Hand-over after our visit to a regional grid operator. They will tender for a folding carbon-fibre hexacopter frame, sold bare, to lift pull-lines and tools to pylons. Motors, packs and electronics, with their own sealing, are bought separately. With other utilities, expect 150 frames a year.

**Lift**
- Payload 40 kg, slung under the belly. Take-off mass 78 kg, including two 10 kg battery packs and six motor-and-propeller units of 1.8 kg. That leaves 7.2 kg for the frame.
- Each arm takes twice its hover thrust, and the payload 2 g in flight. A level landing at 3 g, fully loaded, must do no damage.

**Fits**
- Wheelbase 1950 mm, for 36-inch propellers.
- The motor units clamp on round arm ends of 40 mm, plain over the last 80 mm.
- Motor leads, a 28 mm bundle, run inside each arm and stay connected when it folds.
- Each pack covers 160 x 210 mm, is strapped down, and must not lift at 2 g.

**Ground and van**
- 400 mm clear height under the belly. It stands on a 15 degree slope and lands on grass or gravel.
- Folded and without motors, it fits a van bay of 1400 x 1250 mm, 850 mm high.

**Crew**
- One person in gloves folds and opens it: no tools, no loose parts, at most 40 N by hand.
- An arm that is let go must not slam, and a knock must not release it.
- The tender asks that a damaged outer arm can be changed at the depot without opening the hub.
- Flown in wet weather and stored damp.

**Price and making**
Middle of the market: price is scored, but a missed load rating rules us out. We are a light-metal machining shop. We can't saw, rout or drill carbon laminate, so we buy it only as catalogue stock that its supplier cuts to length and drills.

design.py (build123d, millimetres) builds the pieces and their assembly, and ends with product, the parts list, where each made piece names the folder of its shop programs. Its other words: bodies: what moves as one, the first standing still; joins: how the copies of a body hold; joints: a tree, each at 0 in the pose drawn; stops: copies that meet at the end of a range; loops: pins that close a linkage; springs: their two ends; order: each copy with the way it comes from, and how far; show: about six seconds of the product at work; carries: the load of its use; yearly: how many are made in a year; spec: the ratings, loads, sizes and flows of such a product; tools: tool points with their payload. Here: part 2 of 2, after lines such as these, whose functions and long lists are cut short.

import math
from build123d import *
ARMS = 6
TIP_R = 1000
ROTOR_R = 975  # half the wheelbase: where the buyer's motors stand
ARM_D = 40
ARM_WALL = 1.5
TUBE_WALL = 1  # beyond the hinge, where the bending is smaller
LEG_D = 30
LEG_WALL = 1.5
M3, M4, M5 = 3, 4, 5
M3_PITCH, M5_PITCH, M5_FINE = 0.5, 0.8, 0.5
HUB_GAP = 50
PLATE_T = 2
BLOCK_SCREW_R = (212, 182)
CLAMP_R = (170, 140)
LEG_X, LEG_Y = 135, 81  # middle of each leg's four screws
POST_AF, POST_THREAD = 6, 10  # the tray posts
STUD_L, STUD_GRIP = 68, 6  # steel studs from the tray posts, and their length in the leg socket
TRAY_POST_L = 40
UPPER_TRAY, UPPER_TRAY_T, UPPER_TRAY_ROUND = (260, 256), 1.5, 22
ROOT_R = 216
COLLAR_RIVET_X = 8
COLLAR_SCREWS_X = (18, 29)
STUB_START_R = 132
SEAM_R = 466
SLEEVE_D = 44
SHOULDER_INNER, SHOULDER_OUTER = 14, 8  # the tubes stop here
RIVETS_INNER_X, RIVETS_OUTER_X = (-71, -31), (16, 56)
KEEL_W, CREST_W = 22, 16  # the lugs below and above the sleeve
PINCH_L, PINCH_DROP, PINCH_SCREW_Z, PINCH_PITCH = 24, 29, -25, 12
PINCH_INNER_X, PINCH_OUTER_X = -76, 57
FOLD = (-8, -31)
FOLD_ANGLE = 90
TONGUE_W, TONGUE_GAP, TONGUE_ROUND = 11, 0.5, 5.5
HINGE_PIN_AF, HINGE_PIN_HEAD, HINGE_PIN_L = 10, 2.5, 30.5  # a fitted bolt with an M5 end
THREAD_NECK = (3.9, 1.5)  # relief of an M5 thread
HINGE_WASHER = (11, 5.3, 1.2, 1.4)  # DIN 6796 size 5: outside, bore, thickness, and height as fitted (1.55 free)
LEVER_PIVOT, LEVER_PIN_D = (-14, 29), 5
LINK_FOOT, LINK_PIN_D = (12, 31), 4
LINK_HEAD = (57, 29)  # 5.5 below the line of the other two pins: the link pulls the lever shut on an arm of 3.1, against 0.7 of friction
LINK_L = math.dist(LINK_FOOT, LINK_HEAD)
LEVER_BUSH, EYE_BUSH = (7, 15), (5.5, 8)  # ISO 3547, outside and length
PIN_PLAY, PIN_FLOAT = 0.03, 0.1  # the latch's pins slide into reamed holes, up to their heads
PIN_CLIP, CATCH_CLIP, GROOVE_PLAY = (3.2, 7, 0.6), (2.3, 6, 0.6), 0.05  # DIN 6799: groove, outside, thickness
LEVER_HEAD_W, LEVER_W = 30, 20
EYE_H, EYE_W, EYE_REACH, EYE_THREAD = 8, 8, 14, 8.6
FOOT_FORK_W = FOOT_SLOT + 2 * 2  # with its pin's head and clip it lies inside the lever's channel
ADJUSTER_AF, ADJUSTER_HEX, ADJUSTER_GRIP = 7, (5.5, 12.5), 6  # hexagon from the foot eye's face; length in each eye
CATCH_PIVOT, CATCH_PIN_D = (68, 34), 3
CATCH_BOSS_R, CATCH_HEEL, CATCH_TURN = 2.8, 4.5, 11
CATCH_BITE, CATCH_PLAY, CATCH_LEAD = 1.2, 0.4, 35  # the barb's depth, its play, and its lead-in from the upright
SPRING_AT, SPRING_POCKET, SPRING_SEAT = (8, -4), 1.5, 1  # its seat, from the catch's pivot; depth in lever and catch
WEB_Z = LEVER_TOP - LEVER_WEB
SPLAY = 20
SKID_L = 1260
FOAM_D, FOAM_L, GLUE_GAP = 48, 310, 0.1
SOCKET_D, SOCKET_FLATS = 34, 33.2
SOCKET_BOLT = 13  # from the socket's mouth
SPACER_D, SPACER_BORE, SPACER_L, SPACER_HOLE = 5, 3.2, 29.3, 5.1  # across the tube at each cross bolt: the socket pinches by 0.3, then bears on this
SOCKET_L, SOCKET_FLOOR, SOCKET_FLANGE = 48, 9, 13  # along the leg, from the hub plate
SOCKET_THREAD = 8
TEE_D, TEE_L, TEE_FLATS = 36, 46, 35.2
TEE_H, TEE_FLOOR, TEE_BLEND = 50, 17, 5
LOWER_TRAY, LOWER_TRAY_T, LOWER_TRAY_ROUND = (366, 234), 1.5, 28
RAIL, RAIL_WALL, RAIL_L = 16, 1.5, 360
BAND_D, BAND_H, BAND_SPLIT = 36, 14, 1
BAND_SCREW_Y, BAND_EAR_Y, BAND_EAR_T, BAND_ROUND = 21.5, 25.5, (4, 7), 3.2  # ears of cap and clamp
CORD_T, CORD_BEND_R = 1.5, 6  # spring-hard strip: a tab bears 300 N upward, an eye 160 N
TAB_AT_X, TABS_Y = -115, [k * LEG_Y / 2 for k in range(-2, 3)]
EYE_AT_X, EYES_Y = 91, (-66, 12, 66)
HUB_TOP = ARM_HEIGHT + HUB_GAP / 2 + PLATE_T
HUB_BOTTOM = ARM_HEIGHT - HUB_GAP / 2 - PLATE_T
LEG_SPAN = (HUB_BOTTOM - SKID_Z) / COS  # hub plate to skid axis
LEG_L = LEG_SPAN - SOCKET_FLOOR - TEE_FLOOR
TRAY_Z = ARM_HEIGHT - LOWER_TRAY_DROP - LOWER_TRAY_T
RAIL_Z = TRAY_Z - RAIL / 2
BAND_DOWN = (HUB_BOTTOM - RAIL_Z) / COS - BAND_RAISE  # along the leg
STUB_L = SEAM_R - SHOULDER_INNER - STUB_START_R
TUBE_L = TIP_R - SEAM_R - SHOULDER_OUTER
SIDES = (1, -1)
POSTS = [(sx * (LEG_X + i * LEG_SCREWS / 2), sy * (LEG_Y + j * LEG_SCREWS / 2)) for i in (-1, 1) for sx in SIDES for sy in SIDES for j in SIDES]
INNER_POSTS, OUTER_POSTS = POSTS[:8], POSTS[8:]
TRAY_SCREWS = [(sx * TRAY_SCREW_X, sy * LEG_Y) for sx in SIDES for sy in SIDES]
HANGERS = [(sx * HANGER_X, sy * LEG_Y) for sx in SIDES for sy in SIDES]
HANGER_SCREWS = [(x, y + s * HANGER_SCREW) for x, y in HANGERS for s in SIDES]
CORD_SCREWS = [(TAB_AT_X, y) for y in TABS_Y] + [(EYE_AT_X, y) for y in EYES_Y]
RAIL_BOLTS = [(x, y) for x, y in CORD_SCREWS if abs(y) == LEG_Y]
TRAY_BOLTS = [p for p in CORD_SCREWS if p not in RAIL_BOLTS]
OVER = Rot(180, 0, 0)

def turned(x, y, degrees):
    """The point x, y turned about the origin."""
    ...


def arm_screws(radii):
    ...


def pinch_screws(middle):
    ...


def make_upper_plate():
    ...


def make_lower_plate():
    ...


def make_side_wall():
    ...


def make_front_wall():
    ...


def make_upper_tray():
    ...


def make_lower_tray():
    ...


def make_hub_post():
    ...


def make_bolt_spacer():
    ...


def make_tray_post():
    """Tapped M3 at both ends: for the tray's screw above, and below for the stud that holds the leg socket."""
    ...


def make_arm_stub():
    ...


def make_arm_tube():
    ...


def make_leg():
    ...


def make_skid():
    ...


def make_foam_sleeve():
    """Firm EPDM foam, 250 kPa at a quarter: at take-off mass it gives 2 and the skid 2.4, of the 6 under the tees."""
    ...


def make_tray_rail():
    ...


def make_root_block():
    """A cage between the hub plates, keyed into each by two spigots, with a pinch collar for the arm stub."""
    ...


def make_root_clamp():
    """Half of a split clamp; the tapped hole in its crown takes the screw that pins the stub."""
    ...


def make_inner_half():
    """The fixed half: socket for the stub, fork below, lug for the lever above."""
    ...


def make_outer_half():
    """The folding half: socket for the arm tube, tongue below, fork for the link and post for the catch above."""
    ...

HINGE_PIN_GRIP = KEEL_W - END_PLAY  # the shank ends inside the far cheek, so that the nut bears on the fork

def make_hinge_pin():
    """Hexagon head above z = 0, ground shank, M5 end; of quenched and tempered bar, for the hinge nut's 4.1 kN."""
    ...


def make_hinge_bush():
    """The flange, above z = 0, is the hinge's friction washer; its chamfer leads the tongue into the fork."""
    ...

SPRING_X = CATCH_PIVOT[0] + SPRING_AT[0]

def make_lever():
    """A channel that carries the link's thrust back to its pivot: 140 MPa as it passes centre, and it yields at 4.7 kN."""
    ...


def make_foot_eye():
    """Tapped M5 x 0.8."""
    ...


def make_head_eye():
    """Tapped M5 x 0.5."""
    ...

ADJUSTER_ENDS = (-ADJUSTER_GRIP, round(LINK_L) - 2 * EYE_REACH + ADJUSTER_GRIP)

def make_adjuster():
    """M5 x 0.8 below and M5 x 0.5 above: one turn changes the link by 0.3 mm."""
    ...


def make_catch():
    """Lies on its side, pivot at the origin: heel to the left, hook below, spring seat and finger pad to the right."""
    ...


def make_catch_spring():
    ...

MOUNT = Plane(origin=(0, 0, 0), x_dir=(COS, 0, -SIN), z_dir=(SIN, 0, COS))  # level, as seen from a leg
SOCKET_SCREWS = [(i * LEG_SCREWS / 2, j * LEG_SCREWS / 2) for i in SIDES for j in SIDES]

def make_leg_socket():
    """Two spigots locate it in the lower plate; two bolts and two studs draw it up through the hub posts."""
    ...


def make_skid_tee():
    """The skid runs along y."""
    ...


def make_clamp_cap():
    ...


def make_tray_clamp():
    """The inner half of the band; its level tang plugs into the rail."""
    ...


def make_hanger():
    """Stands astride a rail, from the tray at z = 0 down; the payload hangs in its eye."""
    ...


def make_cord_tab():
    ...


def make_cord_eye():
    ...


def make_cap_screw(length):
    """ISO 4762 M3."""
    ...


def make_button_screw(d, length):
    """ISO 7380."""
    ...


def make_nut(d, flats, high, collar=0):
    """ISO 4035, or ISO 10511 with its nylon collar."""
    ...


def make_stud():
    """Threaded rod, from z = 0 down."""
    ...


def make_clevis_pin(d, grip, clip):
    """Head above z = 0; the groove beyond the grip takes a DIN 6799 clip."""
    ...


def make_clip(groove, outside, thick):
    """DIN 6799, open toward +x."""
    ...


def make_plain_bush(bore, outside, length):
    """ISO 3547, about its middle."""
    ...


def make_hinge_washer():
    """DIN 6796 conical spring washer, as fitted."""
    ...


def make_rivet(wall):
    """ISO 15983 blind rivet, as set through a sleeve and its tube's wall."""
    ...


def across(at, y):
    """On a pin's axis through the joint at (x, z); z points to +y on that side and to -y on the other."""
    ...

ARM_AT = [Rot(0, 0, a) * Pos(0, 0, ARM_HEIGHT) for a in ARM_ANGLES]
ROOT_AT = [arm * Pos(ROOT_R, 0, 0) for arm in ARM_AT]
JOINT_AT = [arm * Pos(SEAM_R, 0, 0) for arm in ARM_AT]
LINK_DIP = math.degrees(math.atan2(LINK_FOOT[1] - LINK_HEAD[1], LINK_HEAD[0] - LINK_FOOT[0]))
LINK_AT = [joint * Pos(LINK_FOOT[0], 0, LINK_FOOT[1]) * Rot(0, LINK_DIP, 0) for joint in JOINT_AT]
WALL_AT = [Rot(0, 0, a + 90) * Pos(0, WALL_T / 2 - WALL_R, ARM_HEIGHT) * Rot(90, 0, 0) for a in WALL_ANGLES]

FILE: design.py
LEG_AT = [Rot(0, 0, a) * Pos(LEG_X, s * LEG_Y, HUB_BOTTOM) * Rot(0, -SPLAY, 0) for a in (0, 180) for s in SIDES]
BAND_AT = [leg * Pos(0, 0, -BAND_DOWN) for leg in LEG_AT]
TEE_AT = [leg * Pos(0, 0, -LEG_SPAN) for leg in LEG_AT]
SKID_AT = [TEE_AT[k] * Pos(0, -LEG_Y - SKID_L / 2, 0) * Rot(0, 0, 90) for k in (0, 2)]
CROSS_BOLTS = ([(leg * Pos(0, 0, SOCKET_BOLT - SOCKET_L), SOCKET_FLATS) for leg in LEG_AT]
               + [(tee * Pos(0, 0, TEE_H - SOCKET_BOLT), SOCKET_FLATS) for tee in TEE_AT] + [(tee, TEE_FLATS) for tee in TEE_AT])
PINCH_X = [ROOT_R - SEAM_R + x for x in COLLAR_SCREWS_X] + pinch_screws(PINCH_INNER_X) + pinch_screws(PINCH_OUTER_X)
RIVETS = ([Pos(ROOT_R - SEAM_R + COLLAR_RIVET_X, 0, SLEEVE_D / 2)]
          + [across((x, 0), s * SLEEVE_D / 2) for x in RIVETS_INNER_X for s in SIDES])
TUBE_RIVETS = [across((x, 0), s * SLEEVE_D / 2) for x in RIVETS_OUTER_X for s in SIDES]
TRAY_TOP = TRAY_Z + LOWER_TRAY_T
LATCH_PINS = {"Lever pin": (LEVER_PIN_D, LEVER_HEAD_W, PIN_CLIP), "Foot pin": (LINK_PIN_D, FOOT_FORK_W, PIN_CLIP),
              "Head pin": (LINK_PIN_D, LEVER_W, PIN_CLIP), "Catch pin": (CATCH_PIN_D, LEVER_W, CATCH_CLIP)}
CLIP_OFF = Pos(0, 0, PIN_FLOAT) * Rot(0, 0, 180)  # from the face that the pin comes out of; open toward the hub

if __name__ == "__main__":
    side_wall, hub_post, tray_post = make_side_wall(), make_hub_post(), make_tray_post()
    root_block, root_clamp, arm_stub, arm_tube = make_root_block(), make_root_clamp(), make_arm_stub(), make_arm_tube()
    inner_half, outer_half, hinge_pin, hinge_bush = make_inner_half(), make_outer_half(), make_hinge_pin(), make_hinge_bush()
    lever, foot_eye, head_eye, adjuster = make_lever(), make_foot_eye(), make_head_eye(), make_adjuster()
    catch, catch_spring = make_catch(), make_catch_spring()
    leg_socket, leg, skid_tee, skid, foam_sleeve = make_leg_socket(), make_leg(), make_skid_tee(), make_skid(), make_foam_sleeve()
    tray_rail, tray_clamp, clamp_cap, cord_tab, cord_eye = make_tray_rail(), make_tray_clamp(), make_clamp_cap(), make_cord_tab(), make_cord_eye()
    bolt_spacer, stud, hinge_washer, hanger = make_bolt_spacer(), make_stud(), make_hinge_washer(), make_hanger()
    rivet, tube_rivet = make_rivet(ARM_WALL), make_rivet(TUBE_WALL)
    screw = {length: make_cap_screw(length) for length in (8, 10, 12, 20, 40, 60)}
    plate_screw, pin_screw, tray_screw = make_button_screw(M3, 8), make_button_screw(M3, 10), make_button_screw(M4, 16)
    lock_nut, link_nut, hinge_nut = make_nut(M3, 5.5, 2.4, 1.6), make_nut(M5, 8, 2.5), make_nut(M5, 8, 4.7, 1.5)
    lever_pin, foot_pin, head_pin, catch_pin = (make_clevis_pin(*sizes) for sizes in LATCH_PINS.values())
    pin_clip, catch_clip = make_clip(*PIN_CLIP), make_clip(*CATCH_CLIP)
    lever_bush, eye_bush = make_plain_bush(LEVER_PIN_D, *LEVER_BUSH), make_plain_bush(LINK_PIN_D, *EYE_BUSH)
    hub_face = HUB_GAP / 2 + PLATE_T

    assembly = Compound(children=[
        Pos(0, 0, HUB_BOTTOM) * make_lower_plate(),  # Lower plate-1
        Pos(0, 0, HUB_TOP - PLATE_T) * make_upper_plate(),  # Upper plate-1
        WALL_AT[0] * make_front_wall(),  # Front wall-1
        *[at * side_wall for at in WALL_AT[1:]],  # Side wall
        *[Pos(x, y, HUB_BOTTOM + PLATE_T) * hub_post for x, y in POSTS],  # Hub post
        *[Pos(x, y, HUB_TOP) * tray_post for x, y in INNER_POSTS],  # Tray post
        Pos(0, 0, HUB_TOP + TRAY_POST_L) * make_upper_tray(),  # Upper tray-1
        *[Pos(x, y, HUB_TOP) * screw[60] for x, y in OUTER_POSTS],  # Leg bolt
        *[Pos(x, y, HUB_BOTTOM - STUD_GRIP + STUD_L) * stud for x, y in INNER_POSTS],  # Leg stud
        *[Pos(x, y, HUB_TOP + TRAY_POST_L + UPPER_TRAY_T) * plate_screw for x, y in INNER_POSTS],  # Post screw
        *[at * root_block for at in ROOT_AT],  # Root block
        *[at * flip * Pos(r, y, hub_face) * screw[8] for flip in (Pos(), OVER) for at in ARM_AT for r, y in arm_screws(BLOCK_SCREW_R)],  # Block screw
        *[at * flip * Pos(r, 0, 0) * root_clamp for flip in (Pos(), OVER) for at in ARM_AT for r in CLAMP_R],  # Root clamp
        *[at * Pos(r, y, hub_face) * screw[60] for at in ARM_AT for r, y in arm_screws(CLAMP_R)],  # Clamp bolt
        *[at * Pos(r, 0, hub_face) * pin_screw for at in ARM_AT for r in CLAMP_R],  # Stub screw
        *[at * Pos(STUB_START_R, 0, 0) * arm_stub for at in ARM_AT],  # Arm stub
        *[at * inner_half for at in JOINT_AT],  # Inner half
        *[at * outer_half for at in JOINT_AT],  # Outer half
        *[at * Pos(SHOULDER_OUTER, 0, 0) * arm_tube for at in JOINT_AT],  # Arm tube
        *[at * across((x, PINCH_SCREW_Z), -KEEL_W / 2) * screw[20] for at in JOINT_AT for x in PINCH_X],  # Pinch screw
        *[at * place * rivet for at in JOINT_AT for place in RIVETS],  # Rivet
        *[at * place * tube_rivet for at in JOINT_AT for place in TUBE_RIVETS],  # Tube rivet
        *[at * across(FOLD, s * TONGUE_W / 2) * hinge_bush for at in JOINT_AT for s in SIDES],  # Hinge bush
        *[at * across(FOLD, -KEEL_W / 2) * hinge_pin for at in JOINT_AT],  # Hinge pin
        *[at * across(FOLD, KEEL_W / 2) * hinge_washer for at in JOINT_AT],  # Hinge washer
        *[at * across(FOLD, KEEL_W / 2 + HINGE_WASHER[3]) * hinge_nut for at in JOINT_AT],  # Hinge nut
        *[at * lever for at in JOINT_AT],  # Lever
        *[at * across(LEVER_PIVOT, -LEVER_HEAD_W / 2) * lever_pin for at in JOINT_AT],  # Lever pin
        *[at * across(LINK_FOOT, -FOOT_FORK_W / 2) * foot_pin for at in JOINT_AT],  # Foot pin
        *[at * across(LINK_HEAD, -LEVER_W / 2) * head_pin for at in JOINT_AT],  # Head pin
        *[at * across(CATCH_PIVOT, -LEVER_W / 2) * catch_pin for at in JOINT_AT],  # Catch pin
        *[at * across(pin, w / 2) * CLIP_OFF * pin_clip for at in JOINT_AT for pin, w in ((LINK_FOOT, FOOT_FORK_W), (LEVER_PIVOT, LEVER_HEAD_W), (LINK_HEAD, LEVER_W))],  # Pin clip
        *[at * across(CATCH_PIVOT, LEVER_W / 2) * CLIP_OFF * catch_clip for at in JOINT_AT],  # Catch clip
        *[at * across(LEVER_PIVOT, 0) * lever_bush for at in JOINT_AT],  # Lever bush
        *[at * across(pin, 0) * eye_bush for at in JOINT_AT for pin in (LINK_FOOT, LINK_HEAD)],  # Eye bush
        *[at * foot_eye for at in LINK_AT],  # Foot eye
        *[at * Pos(LINK_L, 0, 0) * Rot(0, 0, 180) * head_eye for at in LINK_AT],  # Head eye
        *[at * Pos(EYE_REACH, 0, 0) * Plane.YZ.location * adjuster for at in LINK_AT],  # Adjuster
        *[at * Pos(EYE_REACH, 0, 0) * Plane.YZ.location * link_nut for at in LINK_AT],  # Link nut
        *[at * across(CATCH_PIVOT, 0) * catch for at in JOINT_AT],  # Catch
        *[at * Pos(SPRING_X, 0, CATCH_PIVOT[1] + SPRING_AT[1]) * catch_spring for at in JOINT_AT],  # Catch spring
        *[at * leg_socket for at in LEG_AT],  # Leg socket
        *[at * Pos(0, 0, -SOCKET_FLOOR) * Rot(0, 0, 90) * Rot(0, 90, 0) * leg for at in LEG_AT],  # Leg
        *[at * skid_tee for at in TEE_AT],  # Skid tee
        *[at * skid for at in SKID_AT],  # Skid
        *[at * Pos(x, 0, 0) * foam_sleeve for at in SKID_AT for x in (0, SKID_L - FOAM_L)],  # Foam sleeve
        *[at * Plane.YZ.offset(flats / 2).location * screw[40] for at, flats in CROSS_BOLTS],  # Cross bolt
        *[at * Plane.YZ.offset(-SPACER_L / 2).location * bolt_spacer for at, _ in CROSS_BOLTS],  # Bolt spacer
        Pos(0, 0, TRAY_Z) * make_lower_tray(),  # Lower tray-1
        *[Pos(-RAIL_L / 2, s * LEG_Y, RAIL_Z) * tray_rail for s in SIDES],  # Tray rail
        *[at * tray_clamp for at in BAND_AT],  # Tray clamp
        *[at * clamp_cap for at in BAND_AT],  # Clamp cap
        *[at * Plane.YZ.offset(BAND_SPLIT / 2 + BAND_EAR_T[0]).location * Pos(s * BAND_SCREW_Y, 0) * screw[12] for at in BAND_AT for s in SIDES],  # Cap screw
        *[Pos(x, y, TRAY_TOP) * tray_screw for x, y in TRAY_SCREWS],  # Tray screw
        *[Pos(x, y, TRAY_Z) * hanger for x, y in HANGERS],  # Hanger
        *[Pos(x, y, TRAY_TOP) * plate_screw for x, y in HANGER_SCREWS],  # Hanger screw
        *[Pos(TAB_AT_X, y, TRAY_TOP) * cord_tab for y in TABS_Y],  # Cord tab
        *[Pos(EYE_AT_X, y, TRAY_TOP) * cord_eye for y in EYES_Y],  # Cord eye
        *[Pos(x, y, TRAY_TOP + CORD_T) * screw[10] for x, y in RAIL_BOLTS],  # Rail bolt
        *[Pos(x, y, TRAY_TOP + CORD_T) * screw[8] for x, y in TRAY_BOLTS],  # Cord screw
        *[at * OVER * Pos(r, y, hub_face) * lock_nut for at in ARM_AT for r, y in arm_screws(CLAMP_R)],  # Lock nut
        *[at * Plane.YZ.offset(-flats / 2).location * OVER * lock_nut for at, flats in CROSS_BOLTS],  # Lock nut
        *[Pos(x, y, TRAY_Z - RAIL_WALL * ((x, y) in RAIL_BOLTS)) * OVER * lock_nut for x, y in CORD_SCREWS],  # Lock nut
    ])


# ================================================================ product
def copies(name, first, last=None):
    return [f"{name}-{n}" for n in range(first, (last or first) + 1)]


def point(place, x=0, y=0, z=0):
    return [round(v, 3) for v in (place * Pos(x, y, z)).position]


def way(place, x=0, y=0, z=0):
    return [round(v, 6) for v in (place * Pos(x, y, z)).position - place.position]


def put(names, come_from=None, travel=30):
    return {"put": names, "from": come_from, "travel": travel} if come_from else {"put": names}


def made(name, material, finish, **more):
    return {name: {"folder": name.lower().replace(" ", "_"), "material": material, "finish": finish, **more}}


def bought(name, part, **more):
    return {name: {"bought": part, "finish": "blackened steel", **more}}


def thread(male, d, pitch, start, end):
    return {"male": male, "d": d, "pitch": pitch, "from": list(start), "to": list(end)}


def eye_thread(pitch):
    return [thread(False, M5, pitch, (EYE_REACH, 0, 0), (EYE_REACH - EYE_THREAD, 0, 0))]


def linkage(fold):
    """How far the lever lifts, and how far the link opens against it, with the arm folded by that angle."""
    dx, dz = turned(LINK_FOOT[0] - FOLD[0], LINK_FOOT[1] - FOLD[1], -fold)
    foot = (FOLD[0] + dx, FOLD[1] + dz)
    reach, span = math.dist(LEVER_PIVOT, LINK_HEAD), math.dist(LEVER_PIVOT, foot)
    slope = lambda a, b: math.degrees(math.atan2(b[1] - a[1], b[0] - a[0]))
    corner = lambda a, b, opposite: math.degrees(math.acos((a * a + b * b - opposite * opposite) / (2 * a * b)))
    shut = slope(LEVER_PIVOT, LINK_HEAD)
    return slope(LEVER_PIVOT, foot) + corner(reach, span, LINK_L) - shut, corner(reach, LINK_L, span) + LINK_DIP + shut


ALLOY, HARD_ALLOY, STAINLESS, PIN_STEEL, SPRING_STRIP = "aluminium 6061-T6", "aluminium 7075-T6", "stainless steel 303", "stainless steel 420", "stainless spring steel 301"
PLATE_STOCK, WALL_STOCK = HARD_ALLOY, "phenolic laminate"
# The tubes are catalogue carbon-fibre / epoxy (70 GPa, 600 MPa), bought cut to length and drilled. The tip load puts 110 MPa on a stub,
# a landing at 3 g 101 MPa on a leg, and one nose first at 2 g 310 MPa on a skid
CARBON, CARBON_DENSITY = "carbon-fibre / epoxy", 1.55
MATT, ANODISED = "#2a2b2e plastic", "#1c1c1e anodised aluminium"
PAYLOAD_KG, TAKEOFF_KG = 40, 78
BATTERY_KG, ROTOR_KG = 10, 1.8  # a 14-cell 30 Ah pack on each tray, and a motor with its propeller on each arm, estimated
GRAVITY = 9.81
TIP_LOAD = round(2 * TAKEOFF_KG * GRAVITY / ARMS)  # twice the hover thrust
UP, DOWN = [0, 0, 1], [0, 0, -1]
TOGGLE_OPEN = math.floor(100 * linkage(FOLD_ANGLE)[1]) / 100
LEVER_RANGE = [math.floor(10 * linkage(FOLD_ANGLE)[0]) / 10, math.ceil(10 * max(linkage(fold)[0] for fold in range(FOLD_ANGLE))) / 10]
OVER_CENTRE = math.dist(LEVER_PIVOT, LINK_FOOT) + LINK_L - math.dist(LEVER_PIVOT, LINK_HEAD)  # the lever springs by this as the link passes centre
SEAM_SQUEEZE = math.ceil(100 * math.degrees(OVER_CENTRE / (LINK_FOOT[1] - FOLD[1]))) / 100  # the same, as a turn of the arm past level
# The link is drawn unloaded. Its adjuster is run out until the lever opens with 25 N at the tip, and locked. It then shuts the seam
# with 600 N, enough for arm and motor at 3 g, and passes centre with 1.3 kN; a whole turn too many gives 3 kN
# The hinge nut is done up until the fold turns with 9 N m (4.1 kN on the flanges): an arm let go with its motor stops part-way,
# is pressed down to its stop, and stays folded in transport. The fork is drawn before it is drawn in


def carbon_tube(name, section, area, length):
    return bought(name, f"roll-wrapped 3K twill carbon-fibre tube {section} x {length:.0f}", material=CARBON, finish=MATT, grams=round(CARBON_DENSITY * area * length / 1000))


pieces = {}
for name in ("Lower plate", "Upper plate", "Upper tray", "Lower tray"):
    pieces |= made(name, PLATE_STOCK, "#2a2b2e anodised aluminium")
pieces |= made("Front wall", WALL_STOCK, MATT) | made("Side wall", WALL_STOCK, MATT)
for name, d, wall, length in (("Arm stub", ARM_D, ARM_WALL, STUB_L), ("Arm tube", ARM_D, TUBE_WALL, TUBE_L), ("Leg", LEG_D, LEG_WALL, LEG_L), ("Skid", LEG_D, LEG_WALL, SKID_L)):
    pieces |= carbon_tube(name, f"{d} x {d - 2 * wall:g}", math.pi * (d - wall) * wall, length)
pieces |= carbon_tube("Tray rail", f"square {RAIL} x {RAIL - 2 * RAIL_WALL:g}", 4 * (RAIL - RAIL_WALL) * RAIL_WALL, RAIL_L)
for name in ("Root block", "Root clamp", "Skid tee", "Tray clamp", "Clamp cap", "Hanger"):
    pieces |= made(name, ALLOY, ANODISED)
for name in ("Inner half", "Outer half", "Catch", "Hub post", "Bolt spacer"):
    pieces |= made(name, HARD_ALLOY, ANODISED)
pieces |= made("Lever", HARD_ALLOY, "#45474d anodised aluminium")
pieces |= made("Tray post", HARD_ALLOY, ANODISED, threads=[thread(False, M3, M3_PITCH, (0, 0, z), (0, 0, abs(z - POST_THREAD))) for z in (0, TRAY_POST_L)])
pieces |= made("Leg socket", ALLOY, ANODISED, threads=[thread(False, M3, M3_PITCH, point(MOUNT.location, x, y), point(MOUNT.location, x, y, -SOCKET_THREAD)) for x, y in SOCKET_SCREWS])
pieces |= made("Hinge pin", PIN_STEEL, "blackened steel", threads=[thread(True, M5, M5_PITCH, (0, 0, -HINGE_PIN_GRIP - THREAD_NECK[1]), (0, 0, -HINGE_PIN_L))])
pieces |= made("Hinge bush", "phosphor bronze", "phosphor bronze")
pieces |= made("Foot eye", HARD_ALLOY, ANODISED, threads=eye_thread(M5_PITCH))
pieces |= made("Head eye", HARD_ALLOY, ANODISED, threads=eye_thread(M5_FINE))
pieces |= made("Adjuster", STAINLESS, "stainless steel", threads=[
    thread(True, M5, M5_PITCH, (0, 0, ADJUSTER_HEX[0] - THREAD_NECK[1]), (0, 0, ADJUSTER_ENDS[0])),
    thread(True, M5, M5_FINE, (0, 0, ADJUSTER_HEX[1] + THREAD_NECK[1]), (0, 0, ADJUSTER_ENDS[1]))])
pieces |= made("Catch spring", "stainless steel 304", "stainless steel")
pieces |= made("Cord tab", SPRING_STRIP, "blackened steel") | made("Cord eye", SPRING_STRIP, "stainless steel")
pieces |= made("Foam sleeve", "foam", "#1f1f21 rubber")
# Screws and studs are class 10.9 in black zinc flake, M3 done up to 1 N m; those without a lock nut are set with thread locker
for name, part in {"Post screw": "ISO7380 M3x8", "Stub screw": "ISO7380 M3x10", "Leg bolt": "ISO4762 M3x60", "Leg stud": f"ROD M3x{STUD_L}", "Tray screw": "ISO7380 M4x16", "Hanger screw": "ISO7380 M3x8",
                   "Block screw": "ISO4762 M3x8", "Cord screw": "ISO4762 M3x8", "Cap screw": "ISO4762 M3x12", "Pinch screw": "ISO4762 M3x20", "Rail bolt": "ISO4762 M3x10",
                   "Cross bolt": "ISO4762 M3x40", "Clamp bolt": "ISO4762 M3x60", "Lock nut": "ISO10511 M3", "Hinge nut": "ISO7040 M5",
                   "Pin clip": f"DIN6799 {PIN_CLIP[0]}", "Catch clip": f"DIN6799 {CATCH_CLIP[0]}"}.items():
    pieces |= bought(name, part)
for name, (d, grip, _) in LATCH_PINS.items():
    pieces |= bought(name, f"hardened and ground clevis pin with ring groove, {d} f7 x {grip + PIN_FLOAT:g} grip", material=PIN_STEEL)
for name, bore, (outside, length) in (("Lever bush", LEVER_PIN_D, LEVER_BUSH), ("Eye bush", LINK_PIN_D, EYE_BUSH)):
    pieces |= bought(name, f"self-lubricating polymer plain bush ISO 3547 {bore} x {outside} x {length}", material="PA6-GF30", finish="dark grey plastic")
pieces |= bought("Hinge washer", "conical spring washer DIN 6796 5", material="spring steel")
pieces |= bought("Link nut", "ISO4035 M5", finish="stainless steel")
for name in ("Rivet", "Tube rivet"):
    pieces |= bought(name, "blind rivet ISO 15983 3.2 x 8", material="stainless steel 304", grams=0.5, set=True)  # aluminium would corrode in carbon

bodies, joins, joints, stops, loops, springs, order = {"frame": ["Lower plate-1"]}, [], [], [], [], [], []
for n, at in enumerate(JOINT_AT, 1):
    one = lambda *names: [f"{name}-{n}" for name in names]
    pinch, rivets, bushes = copies("Pinch screw", 6 * n - 5, 6 * n), copies("Rivet", 5 * n - 4, 5 * n) + copies("Tube rivet", 4 * n - 3, 4 * n), copies("Hinge bush", 2 * n - 1, 2 * n)
    clips, eye_bushes = copies("Pin clip", 3 * n - 2, 3 * n), copies("Eye bush", 2 * n - 1, 2 * n)
    out, back, left, right = way(at, x=1), way(at, x=-1), way(at, y=1), way(at, y=-1)
    pin = lambda xz: point(at, xz[0], 0, xz[1])
    bodies[f"arm {n}"] = one("Outer half", "Arm tube", "Foot pin") + bushes + pinch[4:] + rivets[5:] + clips[:1]
    bodies[f"lever {n}"] = one("Lever", "Lever pin", "Head pin", "Catch pin", "Catch clip", "Catch spring") + clips[1:]
    bodies[f"link {n}"] = one("Foot eye", "Head eye", "Adjuster", "Link nut") + eye_bushes
    bodies[f"catch {n}"] = one("Catch")
    joins += [[*one("Lever bush", "Inner half"), "press"]] + [[bush, eye, "press"] for bush, eye in zip(eye_bushes, one("Foot eye", "Head eye"))]
    joins += [[bush, *one("Outer half"), "press"] for bush in bushes]
    joins += [[*one("Arm tube", "Outer half"), "clamp"], [*one("Arm stub", "Inner half"), "clamp"], [*one("Arm stub", "Root block"), "clamp"]]
    joints += [
        {"name": f"fold {n}", "type": "hinge", "on": "frame", "moves": f"arm {n}", "at": pin(FOLD), "axis": left, "range": [-SEAM_SQUEEZE, FOLD_ANGLE], "after": {f"catch {n}": CATCH_TURN},
         "holds_by": [bushes[0], *one("Inner half")]},
        {"name": f"lever {n}", "type": "hinge", "on": "frame", "moves": f"lever {n}", "at": pin(LEVER_PIVOT), "axis": right, "range": LEVER_RANGE, "after": {f"catch {n}": CATCH_TURN}},
        {"name": f"toggle {n}", "type": "hinge", "on": f"lever {n}", "moves": f"link {n}", "at": pin(LINK_HEAD), "axis": right, "range": [0, TOGGLE_OPEN], "after": {f"catch {n}": CATCH_TURN},
         "holds_by": one("Catch", "Outer half")},
        {"name": f"catch {n}", "type": "hinge", "on": f"lever {n}", "moves": f"catch {n}", "at": pin(CATCH_PIVOT), "axis": right, "range": [0, CATCH_TURN]}]
    loops += [{"between": [f"link {n}", f"arm {n}"], "at": pin(LINK_FOOT), "axis": left}]
    stops += [{"joint": f"toggle {n}", "at": 0, "between": one("Lever", "Outer half")}, {"joint": f"toggle {n}", "at": TOGGLE_OPEN, "between": one("Outer half", "Inner half")},
              {"joint": f"catch {n}", "at": 0, "between": one("Catch", "Lever")}, {"joint": f"catch {n}", "at": CATCH_TURN, "between": one("Catch", "Lever")}]
    springs += [{"copy": f"Catch spring-{n}", "from": [f"lever {n}", pin((SPRING_X, WEB_Z + SPRING_POCKET))], "to": [f"catch {n}", pin((SPRING_X, CATCH_PIVOT[1] + SPRING_AT[1]))]}]
    along_link = way(LINK_AT[n - 1], x=1)
    order += [{"group": f"arm {n}", "steps": [
        put(one("Outer half")), put(bushes[:1], left), put(bushes[1:], right), put(one("Inner half"), back), put(one("Lever bush"), right),
        put(one("Hinge pin"), right, 40), put(one("Hinge washer"), left), put(one("Hinge nut"), left),
        {"group": f"link {n}", "steps": [put(one("Adjuster")), put(one("Link nut"), way(LINK_AT[n - 1], x=-1)), put(one("Foot eye"), way(LINK_AT[n - 1], x=-1)),
                                         put(one("Head eye"), along_link), put(eye_bushes, right)]},
        put([f"@link {n}"], UP), put(one("Foot pin"), right), put(clips[:1], out, 8),
        {"group": f"lever {n}", "steps": [put(one("Lever")), put(one("Catch spring"), DOWN), put(one("Catch"), DOWN), put(one("Catch pin"), right), put(one("Catch clip"), out, 8)]},
        {"put": [f"@lever {n}"], "path": [way(at, x=CATCH_BITE + PIN_FLOAT), [0, 0, 30]]}, put(one("Lever pin", "Head pin"), right, 40), put(clips[1:], out, 5),
        put(one("Arm tube"), out, 80), put(one("Arm stub"), back, 90), put(one("Root block"), back, 130),
        put(pinch, right), put(rivets[:1], UP), put(rivets[1::2], left), put(rivets[2::2], right)]}]

# The hub is built upside down on its upper plate: the clamp bolts stand up from it, and guide both halves of each clamp and then the lower plate
walls = ["Front wall-1"] + copies("Side wall", 1, 5)
order += [put(["Upper plate-1"]), put(copies("Clamp bolt", 1, 24), UP, 70), put(copies("Root clamp", 1, 12), DOWN, 70), put(copies("Hub post", 1, 16), DOWN), put(walls, DOWN)]
order += [put([f"@arm {n}"], DOWN, 80) for n in range(1, ARMS + 1)]
order += [put(copies("Root clamp", 13, 24), DOWN, 40), put(["Lower plate-1"], DOWN), put(copies("Block screw", 25, 48), DOWN), put(copies("Lock nut", 1, 24), DOWN),
          put(copies("Block screw", 1, 24), UP), put(copies("Stub screw", 1, 12), UP), put(copies("Leg socket", 1, 4), DOWN), put(copies("Leg bolt", 1, 8), UP, 70)]
for n in range(1, 9):  # each stud is locked in its tray post, which is then its head
    order += [{"group": f"post {n}", "steps": [put([f"Tray post-{n}"]), put([f"Leg stud-{n}"], DOWN)]}, put([f"@post {n}"], UP, 70)]
order += [put(["Upper tray-1"], UP), put(copies("Post screw", 1, 8), UP)]
joins += [[wall, "Upper plate-1", "glue"] for wall in walls]  # bedded in elastic adhesive, so that they don't buzz in their slots


def cross_bolts(first, last, at):
    return [put(copies("Cross bolt", first, last), way(at, x=1), 45), put(copies("Lock nut", 24 + first, 24 + last), way(at, x=-1))]


for n, at in enumerate(LEG_AT, 1):
    order += [{"group": f"leg {n}", "steps": [put([f"Leg-{n}"]), put([f"Bolt spacer-{n}", f"Bolt spacer-{4 + n}"], way(at, x=1), 35)]},
              put([f"@leg {n}"], way(at, z=-1), 50), *cross_bolts(n, n, at)]
order += [{"group": "lower tray", "steps": [
    put(["Lower tray-1"]), put(copies("Tray rail", 1, 2), DOWN), put(copies("Tray clamp", 1, 2), [1, 0, 0]), put(copies("Tray clamp", 3, 4), [-1, 0, 0]),
    put(copies("Tray screw", 1, 4), UP), put(copies("Hanger", 1, 4), DOWN), put(copies("Hanger screw", 1, 8), UP), put(copies("Cord tab", 1, len(TABS_Y)) + copies("Cord eye", 1, len(EYES_Y)), UP),
    put(copies("Rail bolt", 1, len(RAIL_BOLTS)) + copies("Cord screw", 1, len(TRAY_BOLTS)), UP), put(copies("Lock nut", 37, 36 + len(CORD_SCREWS)), DOWN)]}, put(["@lower tray"], DOWN, 450)]
for n in (1, 3):
    at, skid_n = LEG_AT[n], (n + 1) // 2
    order += [put(copies("Clamp cap", n, n + 1), way(at, x=1)), put(copies("Cap screw", 2 * n - 1, 2 * n + 2), way(at, x=1)),
              {"group": f"skid {skid_n}", "steps": [
                  put([f"Skid-{skid_n}"]), put(copies("Bolt spacer", 8 + n, 9 + n), way(at, x=1), 35),
                  put([f"Skid tee-{n}"], way(at, y=1), 600), put([f"Skid tee-{n + 1}"], way(at, y=-1), 600), *cross_bolts(8 + n, 9 + n, at),
                  put([f"Foam sleeve-{n}"], way(at, y=-1), 320), put([f"Foam sleeve-{n + 1}"], way(at, y=1), 320)]},
              put([f"@skid {skid_n}"], way(at, z=-1), 40), *cross_bolts(4 + n, 5 + n, at)]
joins += [[f"Foam sleeve-{n}", f"Skid-{(n + 1) // 2}", "glue"] for n in range(1, 5)]


def all_arms(joint, value):
    return {f"{joint} {n}": value for n in range(1, ARMS + 1)}


product = {
    "name": "Folding carbon hexacopter frame, 1950 mm",
    "yearly": 150,
    "pieces": pieces,
    "bodies": bodies,
    "joins": joins,
    "joints": joints,
    "stops": stops,
    "loops": loops,
    "springs": springs,
    "order": order,
    "show": [{"move": all_arms("catch", CATCH_TURN), "seconds": 0.4}, {"move": all_arms("toggle", TOGGLE_OPEN), "seconds": 2.6},
             {"move": all_arms("toggle", 0), "seconds": 2.6}, {"move": all_arms("catch", 0), "seconds": 0.4}],
    "tools": [{"on": "Lower tray-1", "at": [0, 0, TRAY_TOP], "payload_kg": PAYLOAD_KG}],
    "carries": [{"on": copies("Hanger", 1, 4), "newtons": round(PAYLOAD_KG * GRAVITY)}, {"on": ["Lower tray-1"], "newtons": round(BATTERY_KG * GRAVITY)}, {"on": ["Upper tray-1"], "newtons": round(BATTERY_KG * GRAVITY)},
                {"on": copies("Arm tube", 1, ARMS), "newtons": round(ARMS * ROTOR_KG * GRAVITY)}],  # with the frame, the take-off mass
    "spec": {"size": [2 * TIP_R, None, 760], "grams": 7200,
             "loads": [{"on": "Arm tube-1", "newtons": TIP_LOAD, "way": UP, "at": point(ARM_AT[0], ROTOR_R)},  # the six arms are alike
                       {"on": "Hanger-1", "newtons": round(PAYLOAD_KG * GRAVITY), "way": DOWN}]},  # half the payload at 2 g, as two hangers may take it all
}
